I have been to see a specialist maker of small automation equipment that sells through dealers. They want a six-axis articulated arm for light assembly and machine loading in small factories, about 300 a year. It sits in the middle of the market: price matters, but a dealer has to be able to stand behind it.

The arm carries 5 kg, hand included, with its centre 40 mm ahead of the tool flange and up to 50 mm to the side. Quick moves count as twice the weight. With the hand pointing straight down, its finger tips must touch the bench the arm stands on, out to 600 mm from the base axis. The base, the forearm roll and the flange each need a full turn, half each way. Shoulder and elbow need 180°, and the wrist bend 90° each way. Every axis must reach 180°/s, the flange 300°/s. It should return to a taught point within 0.1 mm.

Arms stand side by side, so nothing may be wider than 210 mm with the arm pointing ahead. Two people lift it: 35 kg at most. It bolts down with four M10 on a 146 mm square, and the flange is ISO 9409-1-25-4-M4. Their controller stands apart and gives 200 V and 1 kW for the whole arm.

Two 4 mm air lines at 6 bar and an eight-core signal cable come in at the back of the base and must run inside as far as the forearm. It ships with a small air gripper for parts 14 to 20 mm wide, up to 0.5 kg.

It works indoors, dry, in air up to 40 °C, behind a guard, to ISO 10218-1. With the power off every axis must hold, and after a long weekend the arm must still know where it is. Dealers' fitters want to change worn drive parts on site without drawing out the wiring.

They have a machine shop and an assembly hall, and buy from forges, moulders, sheet-metal shops, foundries, platers, printing bureaus, electronics assemblers and the usual catalogues.

# The design

**What the joints have to carry**

I start with the reach. With the hand vertical, the finger tips hang 206 mm below the wrist centre. I put the shoulder 309.5 mm above the bench and 100 mm ahead of the base axis, with an upper arm of 250 mm and 352 mm from elbow to wrist. At bench level the hand then reaches 100 + √(602² − 103.5²) = 693 mm.

A shoulder on the base axis would need links 100 mm longer for the same reach. The payload's moment there would rise from 35 to 40 N m, so the offset stays.

With the arm level, the load sits 250 + 352 + 67 + 40 = 709 mm from the shoulder: 5 × 9.81 × 0.709 = 35 N m. I estimate that the links add 39 N m, which makes 74. The elbow sees 5 × 9.81 × 0.459 = 22.5 N m plus about 14.5, so 37. At the wrist bend and the forearm roll, the load's worst lever is √(107² + 50²) = 118 mm, or 5.8 N m. At the flange it is 2.5 N m. The base has no weight to lift. It must swing about 6 kg m², by estimate, and 200°/s in a quarter of a second takes some 80 N m.

**Getting the drives into 210 mm**

For 0.1 mm at the tool, play decides the gearing. One arc minute in a planetary gearbox is 0.00029 × 709 = 0.21 mm, so it is out. I take 100:1 strain-wave reducers with crossed roller output bearings.

A motor in line with the shoulder reducer, outside the link, would end 66 + 99.5 = 165.5 mm from the middle, against 105 allowed. Inside, on the axis, it would stand where I want the cables. So the motors lie beside their joints and drive by 3 mm pitch toothed belts. Only the flange motor drives its reducer directly, inside the wrist.

Two motor sizes do everything: 60 mm square with 0.9 N m on the base, shoulder and elbow, and 38 mm square with 0.18 N m on the wrist axes. Complete 400 W motors with brakes are commonly some 130 mm long, and the turret has 132 mm between the joint face and its far wall, with cables to pass as well. I therefore build the motors from bought frameless stators, rotors and brakes in milled 6061 housings. The large one is 99.5 mm long with its plug.

At an efficiency of 0.7, the shoulder gets 0.9 × 48/32 × 100 × 0.7 = 94 N m. Its size 25 reducer is rated at 87 and peaks at 204, so the 74 N m is covered, and so is twice that for a moment. The base has the same belt ratio and a size 32 rated at 96. The elbow is held to 50 N m for its size 20, rated at 52. Roll, bend and flange are rated at 17, 14.7 and 7.35 N m, each at least twice its load. These reducer limits are to be confirmed with the gear maker.

Eight M6 on a 42 mm circle hold the upper arm to its reducer by grip. A peak of 200 N m asks 200 / 0.021 / 8 / 0.15 = 7.9 kN of each, which an M6 of class 12.9 gives. But 7,900 / 44 = 180 MPa under its head is past the yield of sand-cast A356-T6, some 165, so a hardened ring must go under the heads before release. One diamond pin only clocks the link, and the flange's rim centres it.

**Cables through turning joints**

Each bending joint is a fork. The reducer sits in the near arm and a hollow trunnion in the far one, with its ball bearing in the link, so belts run under the near covers and cables under the far ones. The shoulder and elbow trunnions have 41 mm bores, the wrist's 20 mm.

The base and roll joints have hollow input shafts. An aluminium sleeve inside each, bonded into the link beyond, keeps the lines off the spinning shaft. Eight lines fill 29 % of the base sleeve's 25 mm bore, and five fill 34 % of the roll sleeve's 17 mm. Air and signal end at a drilled block on the forearm, and two tubes loop from there to the gripper. The controller's two connectors are coded, so they cannot be crossed.

**A full turn, and then a stop**

A fixed pin against a fixed lug always loses their combined width from 360°. Under the turret, a pin instead pushes a loose key along a slot and stops about 2° past the half turn. At the roll joint, a lug swings a pivoted dog 35° aside until its heel meets the housing. The shoulder meets urethane pads; elbow and wrist have sleeved pins running in grooves. The flange has no hard stop: only the controller keeps it from winding up its tubes.

**Castings for 300 arms a year**

The links are hollow, with walls round motors and cables. Milling them from solid would turn most of each block into chips, and 300 a year will not carry die-casting tools. They are sand cast in A356, with 1.2° draft, 2 mm of stock on machined faces, and paint. The carried link has to enter its fork sideways, so the near arm is a separate plate on a dowel and a diamond pin. A cast neck joins the roll flange to the forearm.

The side covers are moulded in ABS. Each is symmetrical about its long axis, so one mould serves both sides and makes 600 a year. Shafts and trunnions are turned from C45 with ground bearing seats, and the shafts' seal tracks can be hardened. Lids, panels and clamps are laser-cut steel.

The gripper is a bought 20 mm bore unit on a 7075 stem 10 mm thick. With 100 N across it, 47 mm from the stem's root, the stem sees 4,700 / 98 = 48 MPa. 7075-T6 bears some 160 in fatigue, but the sharp root needs a radius.

**Building it, and opening it again**

Motors come first, on the bench. The base reducer, its shaft and bearings go under the turret as one unit, and the turret drops onto the base. Then each link goes into its fork, followed by the side plate, with its drive already built on, and the trunnion. The harness is threaded last, before belts are tensioned, zeros set with gauges, and covers closed.

Shoulder, elbow and wrist belts come off under six cover screws. The base and roll belts are endless and encircle the cables. To change one, the lines must be drawn back, for which the plugs' inserts unclip. The base belt is also reached from below, with the arm off its bench. That is the price of running everything down the middle.

**Against the brief**

- Bench-level reach: met, 693 mm against 600.
- Payload: met on the torques above; the links' share is an estimate, and the reducers' limits, for tilting too, are still to be confirmed.
- Travel: met. Base, roll and flange turn ±180°, the shoulder 220°, the elbow 205° and the wrist ±110°. The controller must keep the hand off the base. The gripper's outer tubes at the ends of travel, and the roll stop under its drive's peak, are to be tested.
- Speed: not shown yet. The ratios allow 200°/s on four axes, 230 at the bend and 350 at the flange. The motors must then turn at up to 5,800 rpm on 200 V, which is to be tested. The speeds asked need 4,500 of the large motors and up to 5,000 of the small, but 400 W at 0.9 N m and 80 W at 0.18 both mean 4,240, so the maker must confirm the windings.
- Return within 0.1 mm: to be tested.
- Width: met, 184 mm over the turret covers, of 210.
- Mass: met, 30.4 kg with the gripper, of 35.
- Foot, flange and internal lines: met, with four M10 on a 146 mm square, four M4 on a 25 mm circle, and air and signal inside to the forearm. The lines' life in twisting is to be tested.
- 200 V: met. 1 kW: to be tested. Lifting at full speed with shoulder and elbow takes (74 + 37) × 3.49 / 0.7 = 553 W, but the motors' ratings add up to 1,440 W, so the controller must share the power out.
- Gripper: met, 12 to 22 mm. Two pads at 42 N and a friction of 0.3 hold 25 N, against 10 N for 0.5 kg at twice gravity. A 5 kg load needs its own tool.
- Holding without power: met while the belts are whole. The shoulder brake holds 1.3 × 1.5 × 100 = 195 N m against 74, the elbow's 162 against 37, and the small ones 30 or more against 5.8. But a belted joint's brake sits on the motor's side of the belt, so a belt that breaks or is taken off lets the link fall. Whether the brakes must move to the reducers' input shafts is for the buyer to say. The manual must forbid standing under a raised arm. Before release, it must also say after how many hours each belt is changed, well within the life that its maker confirms at these loads. Six yellow labels, on the three near side covers, the elbow's lid and rear cover and the base's bottom plate, have the link propped before the belt or its motor is loosened.
- Position after a weekend: battery-backed turn counters keep it; to be tested.
- 40 °C air: to be tested. The base motor is boxed in, so its plate carries heat into the casting; I estimate 89 °C at its housing. Common electronics end at 85, so its encoder board needs parts for 125 °C.
- ISO 10218-1: to be assessed with the controller. It also wants a way to fit adjustable stops on the main axis, which the base lacks and must get.
- Drive parts changed without drawing out wiring: met for the belts of the shoulder, elbow and wrist bend. To be tested for the motors; those of the same three joints leave through windows that cables also use. Missed for the base and roll belts, and for every reducer but the flange's: cables run through those of the base and roll, and through the trunnions that hide the bending joints' output screws. Before release, a place clear of the pulleys must be found for a spare base belt and roll belt, laid round the cables at assembly, which serves one change. Whether the reducers may be changed with the lines drawn back is a question for the buyer, also to be answered before release.
- Price: not costed yet; due before release.

The model that follows doesn't yet have the spare belts, the hardened ring under the shoulder's screws, the radius at the stem's root or the base's adjustable stops.

design.py (build123d, millimetres) builds the pieces and their assembly, and ends with product, the parts list, where each made piece names the folder of its shop programs. Its other words: bodies: what moves as one, the first standing still; joins: how the copies of a body hold; joints: a tree, each at 0 in the pose drawn; couples: gears, screws, belts and cables; followers: pushed along until they touch; cables: drawn only; order: each copy with the way it comes from, and how far; show: about six seconds of the product at work; stands: false if it is held, hung or bolted down; mounted: what a wall, door or bench holds; pushed: stays until it is moved on; yearly: how many are made in a year; spec: the ratings, loads, sizes and flows of such a product; drives: what moves each axis; tools: tool points with their payload. Part 1 of 4:

FILE: design.py
"""Six-axis industrial arm, 5 kg payload: cast links, belt-driven strain-wave joints and an air gripper."""

import math
from collections import namedtuple
from functools import cache

from build123d import *


# ---------------------------------------------------------------- Skeleton
SHOULDER_AHEAD, SHOULDER_HIGH = 100, 309.5
UPPER_LONG, FORE_LONG = 250, 352
LEAN, DROOP = 1, 2  # the upper arm leans back, the forearm points down
# The controller sets them, and keeps the hand off the base; J1 to J5 each meet a stop just beyond them
J2_TRAVEL, J3_TRAVEL, J5_RANGE, OVERRUN = (-60, 160), (-160, 45), [-90 - 110, -90 + 110], 1
J2_RANGE, J3_RANGE = [a + LEAN for a in J2_TRAVEL], [a - LEAN - DROOP for a in J3_TRAVEL]

FLOOR = Location()
SHOULDER = Pos(SHOULDER_AHEAD, 0, SHOULDER_HIGH)
UPPER = SHOULDER * Rot(0, -LEAN, 0)
UPPER_END = UPPER * Pos(0, 0, UPPER_LONG)
ELBOW = UPPER_END * Rot(0, LEAN + DROOP, 0)
WRIST = ELBOW * Pos(FORE_LONG, 0, 0)

FRONT, FAR, UP = Vector(1, 0, 0), Vector(0, 1, 0), Vector(0, 0, 1)
BACK, NEAR, DOWN = -FRONT, -FAR, -UP

# ---------------------------------------------------------------- Shop sizes
STOCK = 2  # on cast faces that are machined
DRAFT = math.tan(math.radians(1.2))  # on walls that leave sand
PRINT = 22  # length of a core print
CORNER = 3  # radius of cored corners
LEAD_IN = 0.5
RECESS = 1.5  # depth of a pilot
TIGHT, SNUG = 0.01, 0.006  # shafts in large and in small bearings, within k5 (ISO 286)
SLIP, GLUE_GAP, END_PLAY = 0.02, 0.04, 0.2  # a sliding fit; room for retaining compound; what keeps a pair of bearings from being clamped endwise
Thread = namedtuple("Thread", "pitch clear head sink")
METRIC = {2: Thread(0.4, 2.4, 3.8, 4.4), 2.5: Thread(0.45, 2.9, 4.5, 5.2), 3: Thread(0.5, 3.4, 5.5, 6.2), 4: Thread(0.7, 4.5, 7, 8),
          5: Thread(0.8, 5.5, 8.5, 9.5), 6: Thread(1, 6.6, 10, 11), 8: Thread(1.25, 9, 13, 15), 10: Thread(1.5, 11, 16, 22)}
Washer = namedtuple("Washer", "bore outside thick")
WASHERS = {3: Washer(3.2, 7, 0.5), 4: Washer(4.3, 9, 0.8), 5: Washer(5.3, 10, 1), 10: Washer(10.5, 20, 2)}  # ISO 7089
BEARINGS = {"686": (6, 13, 5), "6900": (10, 22, 6), "6901": (12, 24, 6),
            "6805": (25, 37, 7), "6808": (40, 52, 7), "6809": (45, 58, 7)}  # ISO 15: bore, outside, width
SEALS = {6: (12, 2), 12: (19, 3), 25: (32, 4), 40: (47, 4)}  # single-lip shaft seals, by bore: outside, width


# ---------------------------------------------------------------- Outlines: circles (u, v, r) taken anticlockwise, joined by tangents; r < 0 is a hollow curve
def arcs(outline):
    """Centre, radius, start, middle and end of each arc."""
    heads = [math.atan2(b[1] - a[1], b[0] - a[0]) - math.asin((b[2] - a[2]) / math.dist(a[:2], b[:2])) for a, b in zip(outline, outline[1:] + outline[:1])]
    found = []
    for (u, v, r), come, go in zip(outline, heads[-1:] + heads, heads):
        turn = (go - come) % math.tau if r > 0 else -((come - go) % math.tau)
        found.append(((u, v), r, *[(u + r * math.sin(t), v - r * math.cos(t)) for t in (come, come + turn / 2, come + turn)]))
    return found


def slot_arcs(radius, start, end, wide):
    """The same for a slot that follows a circle about the origin, from one angle to another."""
    r, angles = wide / 2, (start, (start + end) / 2, end)
    head, tail = [(polar(radius, a), r, *[polar(r, a + turn + k, polar(radius, a)) for k in (0, 90, 180)]) for a, turn in ((end, 0), (start, 180))]
    return [((0, 0), radius + r, *[polar(radius + r, a) for a in angles]), head, ((0, 0), r - radius, *[polar(radius - r, a) for a in angles[::-1]]), tail]


def sketch(plane, outline):
    bends = [[plane.from_local_coords(p) for p in arc[2:]] for arc in arcs(outline)]
    edges = [e for a, b in zip(bends, bends[1:] + bends[:1]) for e in (Edge.make_three_point_arc(*a), Edge.make_line(a[2], b[0]))]
    return Face(Wire(edges))


def inset(outline, by):
    return [(u, v, r - by) for u, v, r in outline]


def oblong(u0, v0, u1, v1, r):
    return [(u0 + r, v0 + r, r), (u1 - r, v0 + r, r), (u1 - r, v1 - r, r), (u0 + r, v1 - r, r)]


def square(size, r):
    return oblong(-size / 2, -size / 2, size / 2, size / 2, r)


def mirrored_u(half):
    """The right half, from the bottom up, and its mirror image."""
    return half + [(-u, v, r) for u, v, r in reversed(half) if u]


def mirrored_v(half):
    """The upper half, from right to left, and its mirror image."""
    return half + [(u, -v, r) for u, v, r in reversed(half) if v]


def flipped(points):
    """The same places, seen from the other side."""
    return [(u, -v) for u, v in points]


def polar(r, angle, centre=(0, 0)):
    return centre[0] + r * math.cos(math.radians(angle)), centre[1] + r * math.sin(math.radians(angle))


def circle_of(pcd, count, start=0, centre=(0, 0)):
    return [polar(pcd / 2, start + 360 * k / count, centre) for k in range(count)]


def side(y):
    """The plane at y, with u along x and v along z."""
    return Plane.XZ.offset(-y)


def level(z):
    return Plane.XY.offset(z)


def across(x):
    """The plane at x, with u along y and v along z."""
    return Plane.YZ.offset(x)


def lofted(sections, smooth=False):
    return Solid.make_loft([sketch(plane, outline).outer_wire() for plane, outline in sections], ruled=not smooth)


def drafted(outline, true_at, y0, y1):
    """An outline from y0 to y1, widest at the parting y = 0 and of its true size at y = true_at."""
    return lofted([(side(y), inset(outline, (abs(y) - true_at) * DRAFT)) for y in ((y0, 0, y1) if y0 < 0 < y1 else (y0, y1))])


def flank(middle, face, y0, y1, before=0, beyond=STOCK):
    """The rounded side of a link, from the outline middle at y0 to the outline face at y1."""
    wide, sections = abs(y1 - y0), []
    for k in range(5):
        s = (-before + (before + wide + beyond) * k / 4) / wide
        t = 0.3 * s + 0.7 * max(s, 0) ** 2.5
        sections.append((side(y0 + (y1 - y0) * s), [tuple(a + (b - a) * t for a, b in zip(p, q)) for p, q in zip(middle, face)]))
    return lofted(sections, smooth=True)


def rod(plane, d, z0, z1):
    return Solid.make_cylinder(d / 2, z1 - z0, plane.offset(z0))


def section(points):
    """Half of a round piece's section, as (r, z)."""
    return Face(Wire.make_polygon([(r, 0, z) for r, z in points]))


def ring(bore, outside, z0, z1):
    return section([(bore / 2, z0), (outside / 2, z0), (outside / 2, z1), (bore / 2, z1)])


Turned = namedtuple("Turned", "start outside inside edge", defaults=((), LEAD_IN))  # outside, inside: steps (diameter, up to z)


def profile(piece):
    """A turned piece's section, anticlockwise, with its outer corners chamfered."""
    def stairs(steps):
        starts = [piece.start] + [z for _, z in steps]
        return [p for (d, z), z0 in zip(steps, starts) for p in ((d / 2, z0), (d / 2, z))]

    corners = stairs(piece.outside) + stairs(piece.inside or [(0, piece.outside[-1][1])])[::-1]
    points = []
    for a, b, c in zip(corners[-1:] + corners, corners, corners[1:] + corners[:1]):
        if b[0] and (b[0] - a[0]) * (c[1] - b[1]) > (b[1] - a[1]) * (c[0] - b[0]):
            size = min(piece.edge, 0.3 * math.dist(a, b), 0.3 * math.dist(b, c))
            points += [tuple(q + (p - q) * size / math.dist(n, b) for p, q in zip(n, b)) for n in (a, c)]
        else:
            points.append(b)
    return points


# ---------------------------------------------------------------- Machined features; "way" points out of the piece, toward the tool
Cut = namedtuple("Cut", "kind note at way d depth outline plane cored fine", defaults=(0, 0, None, None, 0, 0))


def spots(plane, points):
    return [plane.from_local_coords(p) for p in points]


def faced(note, at, way):
    return [Cut("face", note, Vector(at), way)]


def drilled(note, places, way, d, depth):
    return [Cut("drill", note, Vector(p), way, d, depth) for p in places]


def tapped(note, places, way, m, depth, fine=0):
    """fine: the pitch, if it is not the coarse one."""
    return [Cut("tap", note, Vector(p), way, m, depth, fine=fine) for p in places]


def reamed(note, places, way, d, depth):
    return [Cut("ream", note, Vector(p), way, d, depth) for p in places]


def sunk(note, places, way, d, depth):
    return [Cut("sink", note, Vector(p), way, d, depth) for p in places]


def milled(note, at, way, d, depth, cored=0):
    return [Cut("round", note, Vector(at), way, d, depth, cored=cored)]


def bored(note, at, way, d, depth, cored=0):
    return [Cut("bore", note, Vector(at), way, d, depth, cored=cored)]


def pocket(note, plane, way, outline, depth, cored=0):
    """cored: the width of metal inside the outline, where the middle is open already."""
    return [Cut("pocket", note, plane.origin, way, 0, depth, outline, plane, cored)]


def groove(note, plane, way, radius, start, end, wide, depth):
    return [Cut("groove", note, plane.origin, way, wide, depth, (radius, start, end), plane)]


def undercut(note, places, way, d, wide):
    return [Cut("disc", note, Vector(p), way, d, wide) for p in places]


def core_hole(cut):
    """Diameter and depth of the drilling under a thread or a reamed hole."""
    if cut.kind == "tap":
        pitch = cut.fine or METRIC[cut.d].pitch
        return round(cut.d - pitch, 2) if cut.d <= 3 else round(cut.d - pitch + 0.01, 1), cut.depth + 2 * pitch
    return round(cut.d - 0.2, 1), cut.depth + 1


def cutter(cut):
    """What a feature takes away."""
    mouth, r, deep = Plane(cut.at, z_dir=cut.way), cut.d / 2, -cut.depth
    point = math.tan(math.radians(20))
    if cut.kind == "face":
        return Solid.make_box(800, 800, 60, mouth.shift_origin(mouth.from_local_coords((-400, -400))))
    if cut.kind == "pocket":
        return Solid.extrude(sketch(cut.plane, cut.outline), cut.way * deep)
    if cut.kind == "groove":
        edges = [Edge.make_three_point_arc(*spots(cut.plane, arc[2:])) for arc in slot_arcs(*cut.outline, cut.d)]
        return Solid.extrude(Face(Wire(edges)), cut.way * deep)
    if cut.kind == "drill":
        points = [(r, 0), (r, deep), (0, deep - r * point)]
    elif cut.kind in ("tap", "ream"):
        core, under = core_hole(cut)
        points = [(r, 0), (r, deep), (core / 2, deep), (core / 2, -under), (0, -under - core / 2 * point)]
    elif cut.kind == "bore":
        points = [(r + LEAD_IN, 0), (r, -LEAD_IN), (r, deep), (0, deep)]
    else:
        points = [(r, 0), (r, deep), (0, deep)]
    return Solid.revolve(section([(0, 0), *points]), 360, Axis.Z).moved(mouth.location)


def features(cuts):
    """The cutters, gathered by what they are for."""
    return [[cutter(cut) for cut in cuts if cut.note == note] for note in dict.fromkeys(cut.note for cut in cuts)]


# ---------------------------------------------------------------- Servo motors; z = 0 is the mounting face
Motor = namedtuple("Motor", "name size corner pcd screw tie tie_long pilot stator stack ends rotor seat shaft flat_from bearing wall shield brake brake_long brake_pcd brake_screw cap lead bush socket_y rating")
LARGE = Motor("60", 60, 8, 70, 4, 4, 16, 26, 54, 28, 5, 29, 14, 10, 12.5, "6900", 9, 7, 50, 17, 42, 3, 56, 1.3, 4, 19.5, "200 V 400 W 0.9 N m")
SMALL = Motor("38", 38, 4, 45, 3, 2.5, 12, 17, 33, 20, 3.5, 17, 8, 6, 9, "686", 6, 5.5, 32, 14, 26, 2, 37, 0.95, 3.2, 10.5, "200 V 80 W 0.18 N m")
SHAFT_OUT, PILOT_HIGH, AIR_GAP, SPIGOT_PLAY = 24, 2, 0.4, 0.06
WINDING_GAP = 2  # air between the end turns and the housing
WAVE_GAP, WAVE_HIGH, WAVE_THICK = 1, 1.6, {"6900": 0.3, "686": 0.15}  # the wave washer that preloads the bearings: its room, its free height, and its strip by bearing
CAP_WALL, CAP_FLANGE, CAP_ROUND, CAP_ABOVE_BRAKE = 1.5, 2, 2.5, 13
ENCODER_BOARD, ENCODER_PITCH, ENCODER_POST, BOARD_THICK = (31, 20), 26, 5.5, 1.6
ENCODER_PLUG = (-5.5, 4.5, 1.6)  # where the leads leave the board's side-entry plug: x, y and height over the board
# The connector lies on the cap's end. Its power bay and its signal bay each have a foot through the cap: x, diameter of the foot, width of the bay
POWER_BAY, SIGNAL_BAY, FOOT_LONG = (5.5, 7, 9), (-5.5, 4, 5), 2
PLUG_WIDE, PLUG_HIGH, SOCKET_BACK, SOCKET_FRONT, BAY_LONG, PLUG_END = 22, 10, 4, 6.5, 6, 18.5  # lengths from the feet
BARB = (4, 2, 0.5)  # wide, long, high
FLAT = 0.5  # depth of a shaft's flat
HUB_FROM, HUB_TO, BRAKE_PLATE, BRAKE_ROOM = 0.5, 5.3, 2.5, 5.5  # the brake's hub, its thrust plate and the room of its disc, behind the end shield
LUG_THICK, LUG_HIGH, EARTH_WIRE = 0.5, 4, 1.55  # ring terminals of the earth leads, and a lead of 0.75 mm2
MOTOR_EARTH, MOTOR_EARTH_LONG, MOTOR_EARTH_WAY = 3, 5, 102  # the earth screw in the brake's back, and the way its terminal points
Stations = namedtuple("Stations", "stack_front stack_back housing shield brake board cap plug")


def stations(m):
    """Where each part of a motor ends, along its axis."""
    front = -m.wall - WINDING_GAP - m.ends
    housing = front - m.stack - m.ends - WINDING_GAP - RECESS
    brake = housing - m.shield - m.brake_long
    cap = brake - CAP_ABOVE_BRAKE
    return Stations(front, front - m.stack, housing, housing - m.shield, brake, brake - ENCODER_POST, cap, cap - PLUG_HIGH / 2)


def motor_holes(m, centre=(0, 0)):
    return circle_of(m.pcd, 4, 45, centre)


def lead_hole(m):
    """The stator's leads rise straight into the power bay's foot."""
    return POWER_BAY[0], m.socket_y + 1.8


def earth_hole(m):
    return POWER_BAY[0] + 5, m.socket_y - 5.3


def cap_holes(m):
    """x, y and diameter, as the cap's own top sees them."""
    return [(x, -m.socket_y, d) for x, d, _ in (POWER_BAY, SIGNAL_BAY)]


def spout(m):
    """How far from the motor's axis its cable leaves the plug."""
    return PLUG_END - m.socket_y


def lip(bearing):
    """The bore of a shoulder that touches the outer ring only."""
    bore, outside, _ = BEARINGS[bearing]
    return round(outside - 0.33 * (outside - bore))


def housing_seat(bearing):
    """The bore for an outer ring, H7 (ISO 286). The ring slides in; one of each pair is bonded, and the other floats."""
    return BEARINGS[bearing][1] + SLIP


def journal(bore):
    return bore + (TIGHT if bore > 12 else SNUG)


def motor_housing_cuts(m):
    z, wide = stations(m), BEARINGS[m.bearing][2]
    return (bored("stator seat", (0, 0, z.housing), DOWN, m.stator + GLUE_GAP, z.stack_front - z.housing)
            + milled("room for the windings", (0, 0, z.stack_front), DOWN, m.stator - 2, -m.wall - z.stack_front)
            + bored("front bearing seat", (0, 0, -m.wall), DOWN, housing_seat(m.bearing), wide)
            + sunk("shaft passage", [(0, 0, PILOT_HIGH)], UP, lip(m.bearing), m.wall)
            + tapped("tie screws", spots(level(z.housing), motor_holes(m)), DOWN, m.tie, m.tie_long - m.shield + 2.5)
            + tapped("mounting screws", spots(level(0), motor_holes(m)), UP, m.screw, 10))


def end_shield_cuts(m):
    z, wide = stations(m), BEARINGS[m.bearing][2]
    return (bored("rear bearing seat", (0, 0, z.housing + RECESS), UP, housing_seat(m.bearing), wide + WAVE_GAP)
            + sunk("shaft passage", [(0, 0, z.shield)], DOWN, lip(m.bearing), m.shield)
            + drilled("tie screws", spots(level(z.shield), motor_holes(m)), DOWN, METRIC[m.tie].clear, m.shield + 1)
            + drilled("stator leads", [(*lead_hole(m), z.shield)], DOWN, m.bush, m.shield + 2)
            + tapped("brake screws", spots(level(z.shield), circle_of(m.brake_pcd, 2, 135)), DOWN, m.brake_screw, m.shield + 3))


def motor_shaft(m):
    z = stations(m)
    return Turned(z.brake - 0.5, [(journal(m.shaft), z.housing + RECESS), (m.seat - GLUE_GAP, z.stack_front), (m.seat + 2, -m.wall - 1), (m.seat, -m.wall), (journal(m.shaft), SHAFT_OUT)], edge=0.3)


def flat(note, d, z0, z1):
    """A flat on the +x side of a shaft along z."""
    return pocket(note, across(d / 2 + 1), FRONT, oblong(-d / 2 - 4, z0, d / 2 + 4, z1, 3.2), 1 + FLAT)


def motor_shaft_cuts(m):
    z = stations(m)
    return flat("flat for the pulley", m.shaft, m.flat_from, SHAFT_OUT + 4) + flat("flat for the brake hub", m.shaft, z.brake - 5, z.shield - HUB_FROM)


# ---------------------------------------------------------------- Strain-wave reducers; z = 0 is the input face
# Each is a catalogue gear set with its own cup length, which the gear maker supplies on a crossed roller bearing. Limits: rated, average and repeated peak torque in N m
Reducer = namedtuple("Reducer", "name kind limits outside case long spline flex flange thick pilot seat pcd count screw screw_long sink out_pcd out_count out_screw pin spigot oring grams")
SIZE_25 = Reducer("25", "high-torque", (87, 140, 204), 85, 32, 38, 10, 62, 56, 14, "6900", 14, 75, 16, 4, 40, 0, 42, 8, 6, 4, 0, 65, (185, 410, 225, 55, 170))
SIZE_20 = Reducer("20", "high-torque", (52, 64, 107), 70, 28, 31, 8, 50, 45, 9.5, "6900", 14, 62, 16, 3, 30, 5.5, 34, 8, 5, 4, 0, 53, (105, 250, 90, 38, 80))
SIZE_20H = Reducer("20 hollow", "flat", (28, 34, 57), 94, 24, 26, 6, 50, 64, 11, "6805", 27, 83, 8, 4, 25, 6.5, 50, 6, 4, 4, 58, 65, (235, 460, 195, 25, 40))
SIZE_17 = Reducer("17", "flat", (16, 27, 37), 62, 18, 20, 6.5, 43, 36, 7.5, "686", 8, 54, 8, 3, 20, 4, 26, 8, 3, 3, 0, 46, (75, 135, 52, 22, 48))
# Its output is the tool flange, ISO 9409-1-25-4-M4: 31.5 h8 outside, a blind 16 H7 recess, four M4 and one 4 H7 pin hole on a circle of 25
SIZE_14 = Reducer("14", "high-torque", (10, 14, 36), 52, 23.5, 27, 6, 35, 31.5, 9.5, None, 6, 45, 8, 3, 40, 0, 25, 4, 4, 4, 0, 37, (50, 142, 52, 18, 28))
TOOL_RECESS, TOOL_RECESS_DEEP = 16, 4.5
RATIO, FLEX_WALL, COLLAR, SPIGOT, CORD = 100, 0.6, 1, 2, 1


def case_holes(r):
    return circle_of(r.pcd, r.count, 0 if r is SIZE_14 else 180 / r.count)


def output_holes(r):
    return circle_of(r.out_pcd, r.out_count, 45 if r is SIZE_14 else 0)


def output_pins(r):
    """The flange's rim centres the link, one pin clocks it, and the grip of the screws carries the torque."""
    return circle_of(r.out_pcd, 1, 0 if r is SIZE_14 else 180 / r.out_count)


HAT_LIMITS, HAT_OUTSIDE, HAT_INNER, HAT_FLEX, HAT_LONG, HAT_SPLINE, HAT_RIM = (96, 151, 233), 134, 104, 82, 26, 10, 2
HAT_SEAT, HAT_ORING, HAT_SINK, HAT_SCREW, HAT_PCD = 42, 85, 5.5, 5, 120
HAT_FIXED = circle_of(95, 8, 22.5)
HAT_HOLES = circle_of(HAT_PCD, 16, 11.25)
HAT_USED = [HAT_HOLES[k] for k in (0, 2, 5, 6, 9, 10, 13, 15)]

BELT_PITCH, BELT_THICK, PITCH_LINE, PULLEY_RIM = 3, 1.3, 0.38, 1  # 3GT belts
# Each pulley has a D-bore that drives by the shaft's flat; a set screw and a medium-strength retaining compound each keep it in its place
Pulley = namedtuple("Pulley", "teeth bore wide screw flanged hub", defaults=(False, 0))  # only the motors' pulleys have flanges, so a belt slides off sideways
P32, P40M, P60, P48, P40 = Pulley(32, 10, 11.5, 4, True), Pulley(40, 10, 11.5, 4, True), Pulley(60, 40, 11.5, 4, hub=4), Pulley(48, 12, 11.5, 4), Pulley(40, 12, 11.5, 4)
P24, P38, P30 = Pulley(24, 6, 8.5, 3, True), Pulley(38, 25, 8.5, 3), Pulley(30, 6, 8.5, 3)


def tip_radius(p):
    return p.teeth * BELT_PITCH / math.tau - PITCH_LINE


def set_screw_at(p):
    return p.wide - 1 if p.hub else p.wide / 2


# ---------------------------------------------------------------- The three bending joints: half widths of the carried link, of the fork and of the reducer's seat
Trunnion = namedtuple("Trunnion", "bearing flange pcd bore long lip")
TRUNNION, WRIST_TRUNNION = Trunnion("6809", 74, 66, 41, 20, 54), Trunnion("6805", 51, 44, 20, 22, 33)
TRUNNION_FLANGE = 3
# A hardened pin in the fork's far arm, with a urethane sleeve, runs in a groove of the carried link: radius and angle of its place, its size, and the sleeve's diameter
Stop = namedtuple("Stop", "at angle d long sleeve travel")
ELBOW_STOP, WRIST_STOP, STOP_PLAY = Stop(42, -50, 8, 18, 10, J3_TRAVEL), Stop(24.5, 180, 5, 16, 7, J5_RANGE), 0.3
STOP_GRIP = 0.02  # the pin's hole is reamed so much under size, for a press fit that bears its knocks
# A gauge pin through the far arm into the link sets the zero (upper arm upright, forearm level, tool square to it): radius, angle and diameter
GAUGE, WRIST_GAUGE, GAUGE_DEEP = (42, 75, 4), (28.5, 230, 3), 5
Bend = namedtuple("Bend", "child inner outer seat web reducer bearing motor motor_at wheel pinion trunnion gauge stop")
J2 = Bend(63, 64, 76, 66, 8, SIZE_25, "6901", LARGE, (-109, -55), P48, P32, TRUNNION, GAUGE, None)
J3 = Bend(50, 51, 63, 53, 4.5, SIZE_20, "6901", LARGE, (0, -146.5), P40, P32, TRUNNION, GAUGE, ELBOW_STOP)
J5 = Bend(38, 39, 53, 45, 2.7, SIZE_17, "686", SMALL, (-102, 0), P30, P24, WRIST_TRUNNION, WRIST_GAUGE, WRIST_STOP)
MOTOR_PLATE, TENSION = 4, 1.5  # a motor slides this far each way
WASHER_PLAY = 0.5  # beside the washers that bridge the slots under its screws
COVER_SCREW, COVER_FLOOR, COVER_WALL, COVER_ROUND, NOTCH = 3, 3, 2.2, 3.5, 3.3
DOWEL, DOWEL_LONG, PRESSED_SHARE = 4, 12, 0.54
DIAMOND_GRIP = 0.02  # the oversize of a diamond pin's ground shank, for its press fit in a reamed hole
DIAMOND_PLAY, DIAMOND_LAND = 0.03, 0.8  # a diamond pin's head bears on two lands, so its hole may lie 0.06 nearer to the dowel or pilot, or further from it


def input_shaft(j):
    r, bore, (pilot, _, wide) = j.reducer, BEARINGS[j.bearing][0], BEARINGS[j.reducer.pilot]
    return Turned(j.seat - j.inner - SHAFT_OUT, [(journal(bore), 0), (r.seat + 2, COLLAR), (r.seat, r.long - wide - END_PLAY), (journal(pilot), r.long - 0.3)], edge=0.3)


def input_shaft_cuts(j):
    start, r = input_shaft(j).start, j.reducer
    return flat("flat for the pulley", j.wheel.bore, start - 4, start + j.wheel.wide) + flat("flat for the wave generator", r.seat, COLLAR, r.long - BEARINGS[r.pilot][2] + 0.5)


def slot(centre, angle, wide, play):
    return [(*polar(play, angle + turn, centre), wide / 2) for turn in (0, 180)]


def motor_slots(m, centre, angle):
    return [slot(centre, angle, m.pilot + 0.2, TENSION)] + [slot(p, angle, METRIC[m.screw].clear, TENSION) for p in motor_holes(m, centre)]


def side_plate_cuts(j, screws, m, dowels, cover, cover_deep=6.5):
    """What the three side plates share; the joint's axis is the origin."""
    r, inner, outer, thick = j.reducer, side(-j.inner), side(-j.outer), j.outer - j.inner
    wide, ledge = BEARINGS[j.bearing][2], (WASHERS[j.motor.screw].outside + WASHER_PLAY - METRIC[j.motor.screw].clear) / 2
    shaft_slot, *screw_slots = motor_slots(j.motor, j.motor_at, math.degrees(math.atan2(*j.motor_at[::-1])))
    return (faced("joint face", inner.origin, FAR) + faced("cover face", outer.origin, NEAR)
            + bored("reducer pilot", inner.origin, FAR, r.outside + SLIP, j.seat - j.inner)
            + bored("input bearing seat", (0, -j.seat, 0), FAR, housing_seat(j.bearing), wide)
            + bored("seal seat", outer.origin, NEAR, SEALS[j.wheel.bore][0], j.outer - j.seat - wide + 0.5)
            + tapped("reducer screws", spots(side(-j.seat), case_holes(r)), FAR, r.screw, j.outer - j.seat + 1.5)
            + pocket("motor pilot slot", inner, FAR, shaft_slot, thick + 0.5)
            + [c for s in screw_slots for c in pocket("motor screw slots", inner, FAR, s, MOTOR_PLATE + 1.5)]
            + [c for s in screw_slots for c in pocket("heads of the motor screws", outer, NEAR, inset(s, -ledge), thick - MOTOR_PLATE - 1)]
            + reamed("dowels", spots(inner, dowels), FAR, DOWEL, DOWEL_LONG / 2)
            + drilled("plate screws", spots(outer, screws), NEAR, METRIC[m].clear, thick + 1)
            + sunk("heads of the plate screws", spots(outer, screws), NEAR, METRIC[m].sink, m + 0.5)
            + tapped("cover screws", spots(outer, cover), NEAR, COVER_SCREW, cover_deep))


def trunnion_holes(t):
    return circle_of(t.pcd, 4, 45)


def stop_top(j):
    """A stop pin that reaches under the trunnion's flange is sunk below it."""
    return j.outer - TRUNNION_FLANGE * (j.stop.at - j.stop.d / 2 < j.trunnion.flange / 2)


def fork_cuts(j, screws, m, dowels, cover, centre=(0, 0)):
    """What the three forked castings share: the side plate's screws, and the far arm."""
    t, s, shift, thick = j.trunnion, j.stop, Vector(centre[0], 0, centre[1]), j.outer - j.inner
    inner, outer = [Plane(side(y).origin + shift, x_dir=FRONT, z_dir=NEAR) for y in (-j.inner, j.outer)]
    cuts = (faced("far cover face", outer.origin, FAR)
            + milled("trunnion flange", outer.origin, FAR, t.flange + 0.4, TRUNNION_FLANGE)
            + bored("trunnion seat", outer.origin + NEAR * TRUNNION_FLANGE, FAR, BEARINGS[t.bearing][1], thick - TRUNNION_FLANGE)
            + tapped("trunnion screws", [p + NEAR * TRUNNION_FLANGE for p in spots(outer, trunnion_holes(t))], FAR, 3, 6)
            + tapped("far cover screws", spots(outer, cover), FAR, COVER_SCREW, 6.5)
            + reamed("gauge pin", spots(outer, [polar(*j.gauge[:2])]), FAR, j.gauge[2], thick)
            + tapped("plate screws", spots(inner, screws), NEAR, m, 2 * m + 2)
            + reamed("dowels", spots(inner, dowels), NEAR, DOWEL, DOWEL_LONG / 2 + 1))
    if s:
        place, below = [polar(s.at, s.angle)], j.outer - stop_top(j)
        cuts += sunk("spot for the stop pin", spots(outer, place), FAR, METRIC[3].sink, below) * bool(below) + reamed("stop pin", spots(outer.offset(below), place), FAR, s.d - STOP_GRIP, thick - below)
    return cuts


def hub_cuts(j, near, room):
    """What the three carried links share: the reducer's pocket, which begins at y = -near and is so much wider than it, and the far bearing's seat."""
    r, t, s, far = j.reducer, j.trunnion, j.stop, side(j.child)
    face, wide = r.long - j.seat, BEARINGS[t.bearing][2]
    cuts = (faced("near hub face", (0, -near, 0), NEAR) * (near == j.child) + faced("far hub face", far.origin, FAR)
            + milled("room for the reducer", (0, -near, 0), NEAR, r.outside + room, near + face - RECESS)
            + bored("output pilot", (0, face - RECESS, 0), NEAR, r.flange + SLIP, RECESS)
            + sunk("relief for the input shaft", [(0, face, 0)], NEAR, lip(r.pilot), 0.8)
            + bored("support bearing seat", far.origin, FAR, housing_seat(t.bearing), wide + END_PLAY)
            + milled("cable passage", (0, j.child - wide, 0), FAR, t.lip, 9 if t is TRUNNION else 12)
            + sunk("seats of the output screws and pin", spots(side(face + j.web + 4), output_holes(r) + flipped(output_pins(r))), FAR, METRIC[r.out_screw].sink, 4)
            + drilled("output screws", spots(side(face), output_holes(r)), NEAR, METRIC[r.out_screw].clear, j.web + 1)
            + reamed("output pin", spots(side(face), flipped(output_pins(r))), NEAR, r.pin, j.web + 0.5)
            + reamed("gauge pin", spots(far, [polar(*j.gauge[:2])]), FAR, j.gauge[2], GAUGE_DEEP))
    if s:
        beyond = OVERRUN - math.degrees(STOP_PLAY / s.at)
        cuts += groove("way of the stop pin", far, FAR, s.at, s.angle + s.travel[0] - beyond, s.angle + s.travel[1] + beyond, s.sleeve + 2 * STOP_PLAY, j.child - stop_top(j) + s.long + 0.5)
    return cuts


def trunnion(t):
    bore, outside, wide = BEARINGS[t.bearing]
    return Turned(0, [(t.flange, TRUNNION_FLANGE), (outside - 0.02, t.long - wide - 2.5), (bore + 4, t.long - wide), (bore + TIGHT, t.long)], [(t.bore, t.long)], 0.8)


def trunnion_cuts(t):
    return drilled("flange screws", spots(level(0), trunnion_holes(t)), DOWN, METRIC[3].clear, TRUNNION_FLANGE + 0.5)


# ---------------------------------------------------------------- Base
FOOT, FOOT_HIGH, FOOT_CORNER, BOLT_PITCH, BOLT_SEAT, BOLT_HEAD = 176, 20, 15, 146, 18.5, 23
BOLT_LONG = 35  # the foot bolts reach into the bench
BENCH = Pos(0, 0, BOLT_LONG - BOLT_HEAD)  # the face that the arm is bolted to, above the tips of its bolts
COLUMN, COLUMN_HIGH, DECK, DECK_HIGH = 164, 164, 145, 180
BOX_BACK, BOX_WIDE, BOX_HIGH, BOX_ROUND = -142, 118, 153, 20
HAT_Z, DECK_UNDER, BASE_WALL = DECK_HIGH - 9, 160, 10
PAD_Y, PAD_FROM, PAD_HOLES_Z, PAD_PITCH, DATUM_DEEP = -76, 130, 140, 16, 0.8
FOOT_BOLTS = [(x, y) for x in (-BOLT_PITCH / 2, BOLT_PITCH / 2) for y in (-BOLT_PITCH / 2, BOLT_PITCH / 2)]
BOTTOM_RECESS = mirrored_v([(0, 0, 84), (-73, 62.5, -7), (-132, 48.5, 7)])
BOTTOM_SCREWS, BOTTOM_DEEP, BOTTOM_THICK = circle_of(156, 4, 45) + [(-133.5, 49), (-133.5, -49)], 5, 3
PANEL, PANEL_THICK, PANEL_WINDOW = oblong(-53, 4, 53, 128, 4), 3, oblong(-42, 14, 42, 119, 8.5)
PANEL_SCREWS = [(y, z) for y in (-47.5, 47.5) for z in (18, 66, 114)]
AIR_INLETS = [(-32, 33 + 17 * k) for k in range(4)]
CONNECTORS, CONNECTOR, CONNECTOR_PITCH, USER_INLET = [(-6, 46), (24, 46)], (20, 42), 52, (9, 83)
BASE_BOARD, BASE_BOARD_AT, BASE_BOARD_PITCH, STANDOFF = (70, 25), (0, 104), 62, 8
CONNECTOR_SCREWS = [(y, z + s * CONNECTOR_PITCH / 2) for y, z in CONNECTORS for s in (-1, 1)]
BASE_BOARD_HOLES, STANDOFF_D = circle_of(BASE_BOARD_PITCH, 2, 0, BASE_BOARD_AT), 4.2
CONNECTOR_CODES, CODING_RIB = {"A": 9, "B": -9}, (3, 2, 7)  # each code has its rib in another place, so the controller's two cables can't be crossed (ISO 10218-1)
CONNECTOR_IN, UNION_D, USER_D, TUBE = 10, 10, 12, 4
EARTH, EARTH_AT, EARTH_LONG, EARTH_COLOUR = 4, (27, 83), 12, "#9bbb2d plastic"  # the earth stud
CLAMP_SPAN, CLAMP_HIGH, CLAMP_WIDE, CLAMP_PITCH, CLAMP_LONG, CLAMP_THICK, CLAMP_HOLE, CLAMP_SLOPE = 34, 7, 10, 58, 68, 1, 4, 45
BASE_CLAMPS = [(0, -35), (0, 35)]  # on the bottom plate
BASE_CLAMP_SCREWS = [(x, y + s * CLAMP_PITCH / 2) for x, y in BASE_CLAMPS for s in (-1, 1)]
J1_MOTOR_X, J1_MOTOR_Z, J1_PLATE_THICK, J1_PLATE_TOP = -78, 117, 6, 146
J1_SCREW_SEAT = BOX_HIGH - 1  # the motor hangs from two screws in slots, which tension its belt from outside
J1_SCREWS = [(-122, -27), (-86, -27)]
J1_PLATE, J1_MOTOR_HOLES = oblong(-127, -36, -45, 33, 5), motor_holes(LARGE, (J1_MOTOR_X, 0))
# A wall on the plate, behind and beside the pulley, takes these screws and leads the motor's heat into the roof of the box
J1_WALL = [J1_PLATE[0], (-86, -31, 5), (*J1_SCREWS[1], 5), (*J1_MOTOR_HOLES[2], -5.5), (-113, 28, 5), J1_PLATE[3]]
J1_SEAT, J1_SEAT_SPOTS = 32, [(-115, y) for y in range(26, -26, -13)] + [(x, -26) for x in range(-115, -88, 13)]  # its seat is a row of spot faces
J1_PLATE_CUTS = (
    milled("motor pilot", (J1_MOTOR_X, 0, J1_MOTOR_Z + J1_PLATE_THICK), UP, LARGE.pilot + 0.3, J1_PLATE_THICK + 0.4)
    + drilled("motor screws", spots(level(J1_MOTOR_Z + J1_PLATE_THICK), J1_MOTOR_HOLES), UP, METRIC[LARGE.screw].clear, J1_PLATE_THICK + 1)
    + tapped("tensioning screws", spots(level(J1_PLATE_TOP), J1_SCREWS), UP, 5, 11.5))
J1_SHAFT = Turned(J1_MOTOR_Z + SHAFT_OUT - P60.wide - 1 - HAT_Z, [(40 + TIGHT, 0), (45, COLLAR), (HAT_SEAT, HAT_LONG + SPIGOT), (40 + TIGHT, HAT_LONG + SPIGOT + 6.7)], [(32, HAT_LONG + SPIGOT + 6.7)])
J1_SHAFT_CUTS = flat("flat for the pulley", 40, J1_SHAFT.start - 4, J1_SHAFT.start + P60.wide + P60.hub + 1) + flat("flat for the wave generator", HAT_SEAT, COLLAR, HAT_LONG + SPIGOT + 0.5)
J1_SLEEVE = Turned(-84, [(30, -1.5), (47, 0), (30 - GLUE_GAP, 3)], [(25, 3)], 0.7)
# J1's stop: a pin under the reducer's outer ring runs in a groove of the deck. At the back it pushes a loose key to either end of a deeper slot, 2 degrees past the half turn
J1_PIN, J1_PIN_LONG, J1_PIN_OUT, KEY_WIDE, KEY_HIGH, KEY_LONG, KEY_SLOT, KEY_DEEP = 8, 12, 4.5, 10, 8, 20, 20, 7.7
KEY_SWING = round(KEY_SLOT - math.degrees((KEY_LONG - KEY_WIDE) / HAT_PCD), 1)
BASE_CUTS = (
    faced("underside", (0, 0, 0), DOWN) + faced("deck", (0, 0, DECK_HIGH), UP) + faced("panel face", (BOX_BACK, 0, 0), BACK)
    + pocket("bottom plate recess", level(0), DOWN, BOTTOM_RECESS, BOTTOM_DEEP, 20)
    + tapped("bottom plate screws", spots(level(BOTTOM_DEEP), BOTTOM_SCREWS), DOWN, 3, 6.5)
    + drilled("foot bolts", spots(level(0), FOOT_BOLTS), DOWN, METRIC[10].clear, FOOT_HIGH + 1)
    + reamed("locating dowels", [(50, -79, 0), (50, 79, 0)], DOWN, 8, 10)
    + sunk("heads of the reducer screws", spots(level(DECK_UNDER - STOCK), HAT_FIXED), DOWN, 15, 2 * STOCK)
    + sunk("seat of the motor plate", spots(level(J1_PLATE_TOP - 14), J1_SEAT_SPOTS), DOWN, J1_SEAT, 14)
    + sunk("seats of the foot bolts", spots(level(FOOT_HIGH + 6), FOOT_BOLTS), UP, METRIC[10].sink, FOOT_HIGH + 6 - BOLT_SEAT)
    + bored("reducer pilot", (0, 0, DECK_HIGH), UP, HAT_INNER + SLIP, DECK_HIGH - HAT_Z)
    + groove("way of the stop pin", level(DECK_HIGH), UP, HAT_PCD / 2, KEY_SLOT - 185, 185 - KEY_SLOT, J1_PIN + 1, J1_PIN_OUT - 0.5)
    + groove("slot of the stop key", level(DECK_HIGH), UP, HAT_PCD / 2, 180 - KEY_SLOT, 180 + KEY_SLOT, KEY_WIDE + STOP_PLAY, KEY_DEEP)
    + bored("input bearing seat", (0, 0, HAT_Z), UP, housing_seat("6808"), BEARINGS["6808"][2], 40)
    + bored("seal seat", (0, 0, HAT_Z - BEARINGS["6808"][2]), UP, SEALS[40][0], 5, 40)
    + drilled("reducer screws", spots(level(HAT_Z), HAT_FIXED), UP, METRIC[HAT_SCREW].clear, 11)
    + [c for p in J1_SCREWS for c in pocket("seats of the motor screws", level(J1_SCREW_SEAT + 2), UP, slot(p, 0, 11, TENSION), 2)]
    + [c for p in J1_SCREWS for c in pocket("motor screw slots", level(J1_SCREW_SEAT), UP, slot(p, 0, METRIC[5].clear, TENSION), 6.5)]
    + pocket("panel window", across(BOX_BACK), BACK, PANEL_WINDOW, 14)
    + tapped("panel screws", spots(across(BOX_BACK), PANEL_SCREWS), BACK, 3, 6.5)
    + pocket("gauge pad", side(PAD_Y - 4), NEAR, oblong(-32, PAD_FROM, 32, COLUMN_HIGH + 12, 8.5), 4)  # J1's zero: at -90 degrees the zero block lies flat on a gauge screwed here
    + tapped("gauge screws", [(x, PAD_Y, PAD_HOLES_Z) for x in (-PAD_PITCH, PAD_PITCH)], NEAR, 5, 12)
    + tapped("way to the set screw of the pulley", [(0, PAD_Y, PAD_HOLES_Z)], NEAR, 5, 12)
    + sunk("datum spots", [(x, -FOOT / 2 - 1, 9) for x in (-60, 60)], NEAR, 12, DATUM_DEEP + 1))
BASE_JIG = tapped("earth screw", [(*polar(COLUMN / 2 - 2, -20), 154)], Vector(*polar(1, -20)), 5, 14)  # for the work cell's own earth strap

# ---------------------------------------------------------------- Turret; the origin is on the shoulder axis
TURRET_UNDER, TURRET_BACK = HAT_Z + HAT_LONG - SHOULDER_HIGH, -157
TURRET = [(-149, -106, 10), (-36, -106, 10), (-14, -76, -12), (0, 0, 50), (-98, 59.5, -60), (-112, -61, 60), (-149, -21, 10)]
TURRET_FACE = [(-144, -103, 10), (-42, -103, 10), (-20, -78, -12), (0, 0, 48.5), (-99.5, 56.5, -60), (-112, -64.5, 60), (-145, -24, 10)]
TURRET_GAP = [(-12, -82, 10), (62, -70, 10), (62, 62, 10), (-100, 40, 10), (-117.5, 12.3, 10), (-59.5, -37.7, -10)]
TURRET_ROOM = [(-142, -90, 7), (-44, -90, 7), (-66, -38, -7), (-80, -30, 6), (-100, -15, -7), (-120, -19, 9), (-138, -29, 9), (-147.5, -60, -6)]
TURRET_FAR_WINDOW = [(-110, -88, 10), (-86, -88, 10), (-86, -36, 10), (-129, -36, 10), (-129, -80, 10)]  # each far window lets its motor out
TURRET_BACK_WINDOW = oblong(-185, -95, -135, -30, 6)
TURRET_SCREWS, TURRET_DOWELS = [(-100, -104.5), (-42, -66), (-66, -38), (-100, -15), (-147.5, -60)], [(-55, -52), (-118, -105)]
LOBE = (-SHOULDER_AHEAD, -59.5)  # centre of the cover's lower lobe
LOBE_ANGLE, LOBE_APART = math.degrees(math.atan2(LOBE[1], LOBE[0])), math.hypot(*LOBE)
TURRET_COVER = mirrored_v([(LOBE_APART, 0, 53), (52, 139.5, -100), (0, 0, 47)])
TURRET_COVER_LEVELS = [(0, 0), (4, 0.3), (16, 12)]  # height, inset
TURRET_COVER_SCREWS = [(-43, 0, 180), (4, 43, 90), (4, -43, -90), (LOBE_APART, 49, 90), (LOBE_APART, -49, -90), (LOBE_APART + 49, 0, 0)]  # u, v, way of the notch
BACK_COVER, BACK_COVER_LEVELS = oblong(-65, -110, 65, -17, 15), [(0, 0), (9, 0.6), (20, 10)]
BACK_COVER_ROOF = [(-63.5, -180.5, 200), (-63.5, -380, 10)]  # its crown, from top to bottom
BACK_COVER_SCREWS = [(y, z, 90 - math.copysign(90, y)) for y in (-55, 55) for z in (-99, -28)]
ZERO_X, ZERO_BLOCK, ZERO_THICK, ZERO_SCREWS = -29, oblong(-12, -121, 12, -90, 3), 6, [(0, -96), (0, -106)]
# The shoulder's two buffers, on the turret's nose and on its slope: outline, the straight of it, the distance along that, and which side is free, which is also its side of the arm
BUFFER, BUFFER_THICK, BUFFER_Y, BUFFERS = (11, 36), 5, 32, [(TURRET, 1, 5.5, 1), (TURRET_GAP, 4, 24.5, -1)]
TURRET_CLAMP_AT, UPPER_CLAMP_AT = 58, 82  # from the joint


def turned_by(points, angle):
    return [polar(math.hypot(p[0], p[1]), angle + math.degrees(math.atan2(p[1], p[0]))) for p in points]


def clamp_holes(at, angle):
    return turned_by([(at, -CLAMP_PITCH / 2), (at, CLAMP_PITCH / 2)], angle)


TURRET_COVER_HOLES = turned_by(TURRET_COVER_SCREWS, LOBE_ANGLE)
J1_AXIS = Vector(-SHOULDER_AHEAD, 0, TURRET_UNDER)
TURRET_CUTS = (
    faced("joint face", (0, -J2.inner, 0), NEAR) + faced("underside", J1_AXIS, DOWN) + faced("rear face", (TURRET_BACK, 0, 0), BACK)
    + fork_cuts(J2, TURRET_SCREWS, 5, TURRET_DOWELS, TURRET_COVER_HOLES)
    + tapped("cable clamp", spots(side(J2.outer), clamp_holes(TURRET_CLAMP_AT, LOBE_ANGLE)), FAR, 3, 6.5)
    + bored("reducer pilot", J1_AXIS, DOWN, HAT_INNER + SLIP, SPIGOT)
    + bored("input bearing seat", J1_AXIS + UP * SPIGOT, DOWN, housing_seat("6808"), BEARINGS["6808"][2] + END_PLAY)
    + milled("sleeve flange", J1_AXIS + UP * (SPIGOT + 7), DOWN, lip("6808"), 2)
    + bored("sleeve seat", J1_AXIS + UP * (SPIGOT + 9), DOWN, 30, 5)
    + tapped("reducer screws", [J1_AXIS + Vector(p) for p in HAT_USED], DOWN, HAT_SCREW, 11.5)
    + tapped("rear cover screws", spots(across(TURRET_BACK), [p[:2] for p in BACK_COVER_SCREWS]), BACK, COVER_SCREW, 6.5)
    + pocket("zero block seat", across(ZERO_X + 5.5), FRONT, oblong(-12.1, -130, 12.1, -89.9, 3.2), 5.5)
    + tapped("zero block screws", spots(across(ZERO_X), ZERO_SCREWS), FRONT, 4, 12))
TURRET_PLATE_CUTS = (
    side_plate_cuts(J2, TURRET_SCREWS, 5, TURRET_DOWELS, TURRET_COVER_HOLES)
    + faced("lower edge", J1_AXIS, DOWN) + faced("rear edge", (TURRET_BACK, 0, 0), BACK))
ZERO_CUTS = drilled("screws", spots(across(ZERO_X + ZERO_THICK), ZERO_SCREWS), FRONT, METRIC[4].clear, ZERO_THICK + 1) + sunk("heads", spots(across(ZERO_X + ZERO_THICK), ZERO_SCREWS), FRONT, METRIC[4].sink, 4.2)

# ---------------------------------------------------------------- Upper arm; the origin is on the shoulder axis, the side plate's on the elbow axis
UPPER_ARM = mirrored_u([(0, 0, 53.5), (126, 54, -80), (3, 110, 50.5), (196.5, 182, -150), (0, UPPER_LONG, 51.5)])
UPPER_FACE = mirrored_u([(0, 0, 50.5), (121.5, 54, -80), (2, 110, 50), (195, 182, -150), (0, UPPER_LONG, 50)])
PLATE_FROM, THROAT = 57, 144
UPPER_GAP = [(-68, 145, 12), (-36, THROAT - 12, -12), (36, THROAT - 12, -12), (68, 145, 12), (62, 310, 10), (-62, 310, 10)]
UPPER_ROOM = mirrored_u([(33, 74, 7), (42, 90, -6), (39, 111, 6), (26, 129.5, 6)])
HUB_ROOM, HUB_WEB, HUB_FAR_WALL = mirrored_u([(0, 0, 45), (26, 78, 8)]), -18, 53
UPPER_WINDOW = oblong(-31.5, 71, 31.5, 134, 10)
# Both arms of the fork are scalloped inside their front edges, where the roll flange's lug swings by with the elbow folded: centre from the elbow axis, radii of mouth and floor, half width at the floor
SCALLOP_AT, SCALLOP_MOUTH, SCALLOP_FLOOR, SCALLOP_Y = (51, -74), 25, 13, 59.5
UPPER_SCREWS = [(s * x, z - UPPER_LONG) for s in (-1, 1) for x, z in ((23.5, 62), (35, 62), (42, 90), (39, 132))]
UPPER_DOWELS = [(-28, 139.5 - UPPER_LONG), (12, 62 - UPPER_LONG)]
UPPER_COVER = mirrored_v([(161, 6, 30), (141, 1, 50), (68, 194, -150), (0, 0, 49.5)])
UPPER_COVER_LEVELS = [(0, 0), (3, 0.3), (19, 18)]
UPPER_COVER_SCREWS = [(-45.5, 0, 180), (1, 45.5, 90), (1, -45.5, -90), (147, 46.5, 85), (147, -46.5, -85), (187, 0, 0)]
UPPER_COVER_HOLES = turned_by(UPPER_COVER_SCREWS, -90)
UPPER_CUTS = (
    hub_cuts(J2, J2.child, 2)
    + pocket("joint face", side(-J3.outer), NEAR, oblong(-75, PLATE_FROM - 0.3, 75, THROAT + 16, 9.5), J3.outer - J3.inner)
    + [c for c in fork_cuts(J3, UPPER_SCREWS, 4, UPPER_DOWELS, UPPER_COVER_HOLES, (0, UPPER_LONG)) if c.kind != "face"]
    + tapped("cable clamp", [p + UP * UPPER_LONG for p in spots(side(J3.outer), clamp_holes(UPPER_CLAMP_AT, -90))], FAR, 3, 6.5))
UPPER_PLATE_CUTS = (
    side_plate_cuts(J3, UPPER_SCREWS, 4, UPPER_DOWELS, UPPER_COVER_HOLES)
    + faced("lower edge", (0, 0, PLATE_FROM - UPPER_LONG), DOWN))

# ---------------------------------------------------------------- Elbow housing; the origin is on the elbow axis
ELBOW_FRONT, ELBOW_BACK, ELBOW_TOP, ELBOW_MIDDLE, ELBOW_WALL = 56, -53, 50, 24, 13
ELBOW_BODY = [(-46, -68, 10), (28, -58, 20), (49, -57, 10), (52, 45, 7), (-24, 20, 32)]
ELBOW_FACE = [(-44, -50, 10), (26, -42, 20), (46.5, -48, 10), (49.5, 41, 7), (-21, 16, 32)]
ELBOW_ROOM = [(-40, -65, 6), (26, -57, 14), (36, -61, 6), (36, 36, 6), (-21, 17, 25)]
ELBOW_ROOM_SIDE = [(-39, -57, 6), (24, -50, 14), (35, -52, 6), (35, 35, 6), (-20, 16, 25)]
MOTOR_BAY, ELBOW_WEB, ELBOW_FAR_WALL = oblong(-46, -66, 41, -42, 6), -20.5, 39
ELBOW_BOSS, ELBOW_BOSS_Y = 52, -16  # thickens the web under the reducer's output screws
ELBOW_WINDOW, ELBOW_WINDOW_WIDE = oblong(-80, -70.5, -35, 2, 5), 32
ELBOW_COVER, ELBOW_COVER_LEVELS = mirrored_u([(22, -64, 12), (33, -52, 12), (33, -1, 12)]), [(0, 0), (9, 0.6), (18, 8)]
ELBOW_COVER_SCREWS = [(y, z, 90 - math.copysign(90, y)) for y in (-39.5, 39.5) for z in (-49, -3)]
LID, LID_THICK, LID_WINDOW, LID_SCREWS = oblong(-6, -28, 46, 28, 5), 2, oblong(4, -19, 42, 19, 6.5), [(x, y) for x in (3, 37) for y in (-23.5, 23.5)]
JIG_HOLES = [(42, 38), (49.5, 30)]  # J4's zero: the roll flange's lug lies flat on a gauge screwed here
J4_MOTOR, J4_POSTS, J4_SINK = (3, -49), [(-25, -49), (25, -49)], 5.5  # two screws in slots tension the belt from outside
POST_D, POST_LONG = 10, 23
POST = Turned(0, [(POST_D, POST_LONG)], [(METRIC[5].clear, POST_LONG)])
J4_MOTOR_X = ELBOW_FRONT - ELBOW_WALL - POST_LONG - MOTOR_PLATE
J4_PLATE = [(19, -65, 4.5), (25, -49, 5.5), (19, -33, 4.5), (-13, -33, 4.5), (-19.5, -41.5, -2), (-25, -49, 5.5), (-19.5, -56.5, -2), (-13, -65, 4.5)]
J4_SHAFT = Turned(J4_MOTOR_X + SHAFT_OUT - P38.wide - 1 - ELBOW_FRONT, [(25 + TIGHT, -SPIGOT), (29, COLLAR), (SIZE_20H.seat, SIZE_20H.long - 7 - END_PLAY), (25 + TIGHT, SIZE_20H.long - 0.3)], [(20, SIZE_20H.long - 0.3)], 0.3)
J4_SHAFT_CUTS = flat("flat for the pulley", 25, J4_SHAFT.start - 4, J4_SHAFT.start + P38.wide + 1) + flat("flat for the wave generator", SIZE_20H.seat, COLLAR, SIZE_20H.long - 6.5)
J4_SLEEVE = Turned(-62, [(19 - GLUE_GAP, 0), (26, 1.5)], [(17, 1.5)])

ELBOW_CUTS = (
    hub_cuts(J3, J3.child, 2) + faced("front face", (ELBOW_FRONT, 0, 0), FRONT) + faced("rear face", (ELBOW_BACK, 0, 0), BACK) + faced("lid face", (0, 0, ELBOW_TOP), UP)
    + tapped("calibration holes", spots(side(-J3.child), JIG_HOLES), NEAR, 4, 5)
    + bored("reducer pilot", (ELBOW_FRONT, 0, 0), FRONT, SIZE_20H.spigot + SLIP, SPIGOT)
    + bored("input bearing seat", (ELBOW_FRONT - SPIGOT, 0, 0), FRONT, housing_seat("6805"), BEARINGS["6805"][2])
    + bored("seal seat", (ELBOW_FRONT - SPIGOT - 7, 0, 0), FRONT, SEALS[25][0], 6.5)
    + tapped("reducer screws", spots(across(ELBOW_FRONT), case_holes(SIZE_20H)), FRONT, SIZE_20H.screw, 9)
    + [c for p in J4_POSTS for c in pocket("heads of the motor screws", across(ELBOW_FRONT), FRONT, slot(p, 90, METRIC[4].sink, TENSION / 2), J4_SINK)]
    + [c for p in J4_POSTS for c in pocket("motor screw slots", across(ELBOW_FRONT - J4_SINK), FRONT, slot(p, 90, METRIC[4].clear, TENSION / 2), ELBOW_WALL - J4_SINK + 0.5)]
    + sunk("seats of the motor posts", spots(across(ELBOW_FRONT - ELBOW_WALL - 6), J4_POSTS), BACK, 13, 6)
    + tapped("rear cover screws", spots(across(ELBOW_BACK), [p[:2] for p in ELBOW_COVER_SCREWS]), BACK, COVER_SCREW, 6.5)
    + pocket("lid window", level(ELBOW_TOP), UP, LID_WINDOW, 12)
    + tapped("lid screws", spots(level(ELBOW_TOP), LID_SCREWS), UP, 3, 6))
DOG_HEEL, DOG_X, DOG_HIGH = (-0.5, 12.4, 2.5), 66, 11  # the floating stop under the roll joint
DOG = mirrored_v([(22, 0, 3), (14, 14, -10), DOG_HEEL, (0, 0, 6.5)])
PIVOT, PIVOT_LONG, PIVOT_SUNK = 5, 10, 3  # a shoulder screw whose shoulder stands in the reducer's ring
DOG_SWING = round(math.degrees(math.atan2(DOG_HEEL[1], -DOG_HEEL[0]) - math.acos((DOG_X - ELBOW_FRONT - DOG_HEEL[2]) / math.hypot(*DOG_HEEL[:2]))) - 0.1, 1)  # a heel meets the housing
DOG_CUTS = (pocket("step that clears the flange", level(0), UP, oblong(10.5, -12, 33, 12, 5.5), 4.5)
            + reamed("pivot", [(0, 0, 0)], UP, PIVOT + 0.1, DOG_HIGH + 1) + sunk("head of the pivot", [(0, 0, -DOG_HIGH)], DOWN, 9.5, 4.4))

# ---------------------------------------------------------------- Roll flange and neck; the origin is on the elbow axis
ROLL_FROM, ROLL_TO, ROLL_D = ELBOW_FRONT + SIZE_20H.case + 0.5, 90, 96
ROLL_OUTLINE = [(0, 0, ROLL_D / 2), (7, 51.2, -3.5), (1.5, 57, 2), (-1.5, 57, 2), (-7, 51.2, -3.5)]
LUG_SCREW = (85, -3.5, 54.5)
NECK_TO, NECK_FLANGES, NECK_BORE, NECK_END = 191, (7, 6), 56, (88, 78, 14)
NECK_ROWS = [(97, 96), (106, 86), (116, 74), (126, 69), (136, 68)]  # x and diameter; from the last, flat facets widen to the end flange
NECK_BOLTS, NECK_DOWELS, NECK_NOTCH = [(y, z) for y in (-30.5, 30.5) for z in (-30.5, 30.5)], [(0, -34), (0, 34)], 25
ROLL_CUTS = (
    bored("output pilot", (ROLL_FROM, 0, 0), BACK, SIZE_20H.flange + SLIP, RECESS)
    + milled("relief for the input shaft", (ROLL_FROM + RECESS, 0, 0), BACK, lip("6805"), 0.8)
    + bored("sleeve seat", (ROLL_FROM + RECESS + 0.8, 0, 0), BACK, 19, 7.7)
    + drilled("output screws", spots(across(ROLL_FROM + RECESS), output_holes(SIZE_20H)), BACK, METRIC[4].clear, 8.5)
    + reamed("output pin", spots(across(ROLL_FROM + RECESS), output_pins(SIZE_20H)), BACK, SIZE_20H.pin, 4.5)
    + tapped("neck screws", spots(across(ROLL_FROM), NECK_BOLTS), BACK, 5, 11.5)
    + reamed("dowels", spots(across(ROLL_TO), NECK_DOWELS), FRONT, DOWEL, 6))
ROLL_JIG = tapped("stop screw", [LUG_SCREW], NEAR, 3, 8)
NECK_CUTS = (
    faced("root face", (ROLL_TO, 0, 0), BACK) + faced("end face", (NECK_TO, 0, 0), FRONT)
    + milled("room for the output screws", (ROLL_TO, 0, 0), BACK, 60, 6, 50)
    + undercut("root bolt seats", spots(across(ROLL_TO + NECK_FLANGES[0]), circle_of(115, 4, 45)), BACK, 40, 3)
    + undercut("end bolt seats", spots(across(NECK_TO - NECK_FLANGES[1]), circle_of(115, 4, 45)), FRONT, 40, 3)
    + drilled("root bolts", spots(across(ROLL_TO), NECK_BOLTS), BACK, METRIC[5].clear, 9)
    + drilled("end bolts", spots(across(NECK_TO), NECK_BOLTS), FRONT, METRIC[5].clear, 8)
    + reamed("root dowels", spots(across(ROLL_TO), NECK_DOWELS), BACK, DOWEL, 7)
    + reamed("end dowels", spots(across(NECK_TO), NECK_DOWELS), FRONT, DOWEL, 7))

# ---------------------------------------------------------------- Forearm; the origin is the wrist centre
FORE_BACK = NECK_TO - FORE_LONG
FOREARM = mirrored_v([(0, 0, 33.5), (-20, 93.8, -60), (-72, 3.5, 40), (-157.5, 33, 6)])
FOREARM_FACE = mirrored_v([(0, 0, 32.2), (-20, 92.5, -60), (-72, 2.2, 40), (-155.5, 31.5, 6)])
FOREARM_GAP = [(-70, -56, 8), (40, -48, 8), (40, 48, 8), (-70, 56, 8), (-74, 34, -8), (-74, -34, -8)]
FOREARM_ROOM = mirrored_v([(-86, 21, 12), (-111, 26, 6), (-125, 30, -6), (-147, 18, 6)])
FOREARM_WINDOW = oblong(-140, -21, -81, 21, 7)
FOREARM_SCREWS, FOREARM_DOWELS = [(x, s * z) for s in (-1, 1) for x, z in ((-128, 31), (-77, 35.5))], [(-139, -30), (-139, 30)]
FOREARM_COVER = mirrored_v([(0, 0, 31.5), (-20, 91.8, -60), (-72, 1.5, 40), (-124, 17.5, 20), (-145, 5, 14)])
FOREARM_COVER_LEVELS = [(0, 0), (7, 0.4), (16, 6.5)]
FOREARM_COVER_ROOF = [(40, 3.5, 10), (-40, 23.5, -10), (-52, 5.5, 10), (-129, 5.5, 10), (-165, -3, 10)]  # its height along the arm
FOREARM_COVER_SCREWS = [(28.5, 0, 0), (-6, 28, 90), (-6, -28, -90), (-93, 36, 95), (-93, -36, -95), (-155, 0, 180)]
FOREARM_COVER_HOLES = [p[:2] for p in FOREARM_COVER_SCREWS]
OUTLET_Z, OUTLET_FROM, OUTLET_TO, OUTLET_WIDE, OUTLET_HIGH, OUTLET_ROUND = 37.5, -158, -114, 44, 19, 10
OUTLET, FITTING_LONG = oblong(OUTLET_FROM, -OUTLET_WIDE / 2, OUTLET_TO, OUTLET_WIDE / 2, 4), 14
OUTLET_RISE, OUTLET_SCREWS = -135, [(-152, -12), (-152, 12)]
OUTLET_AIR, OUTLET_USER = [(-12, 47), (12, 47)], (0, 48.5)
USER_PITCH = 1  # the user socket is a round connector with an M8 x 1 thread (IEC 61076-2-104)
OUTLET_FEEDS = [(-130, y) for y, _ in OUTLET_AIR]  # the tubes plug in from below, and the block is drilled across
FORE_PASSAGE, INSERT, INSERT_THICK = 40, 42, 7  # a rubber insert, squeezed into the passage, takes the harness's twist
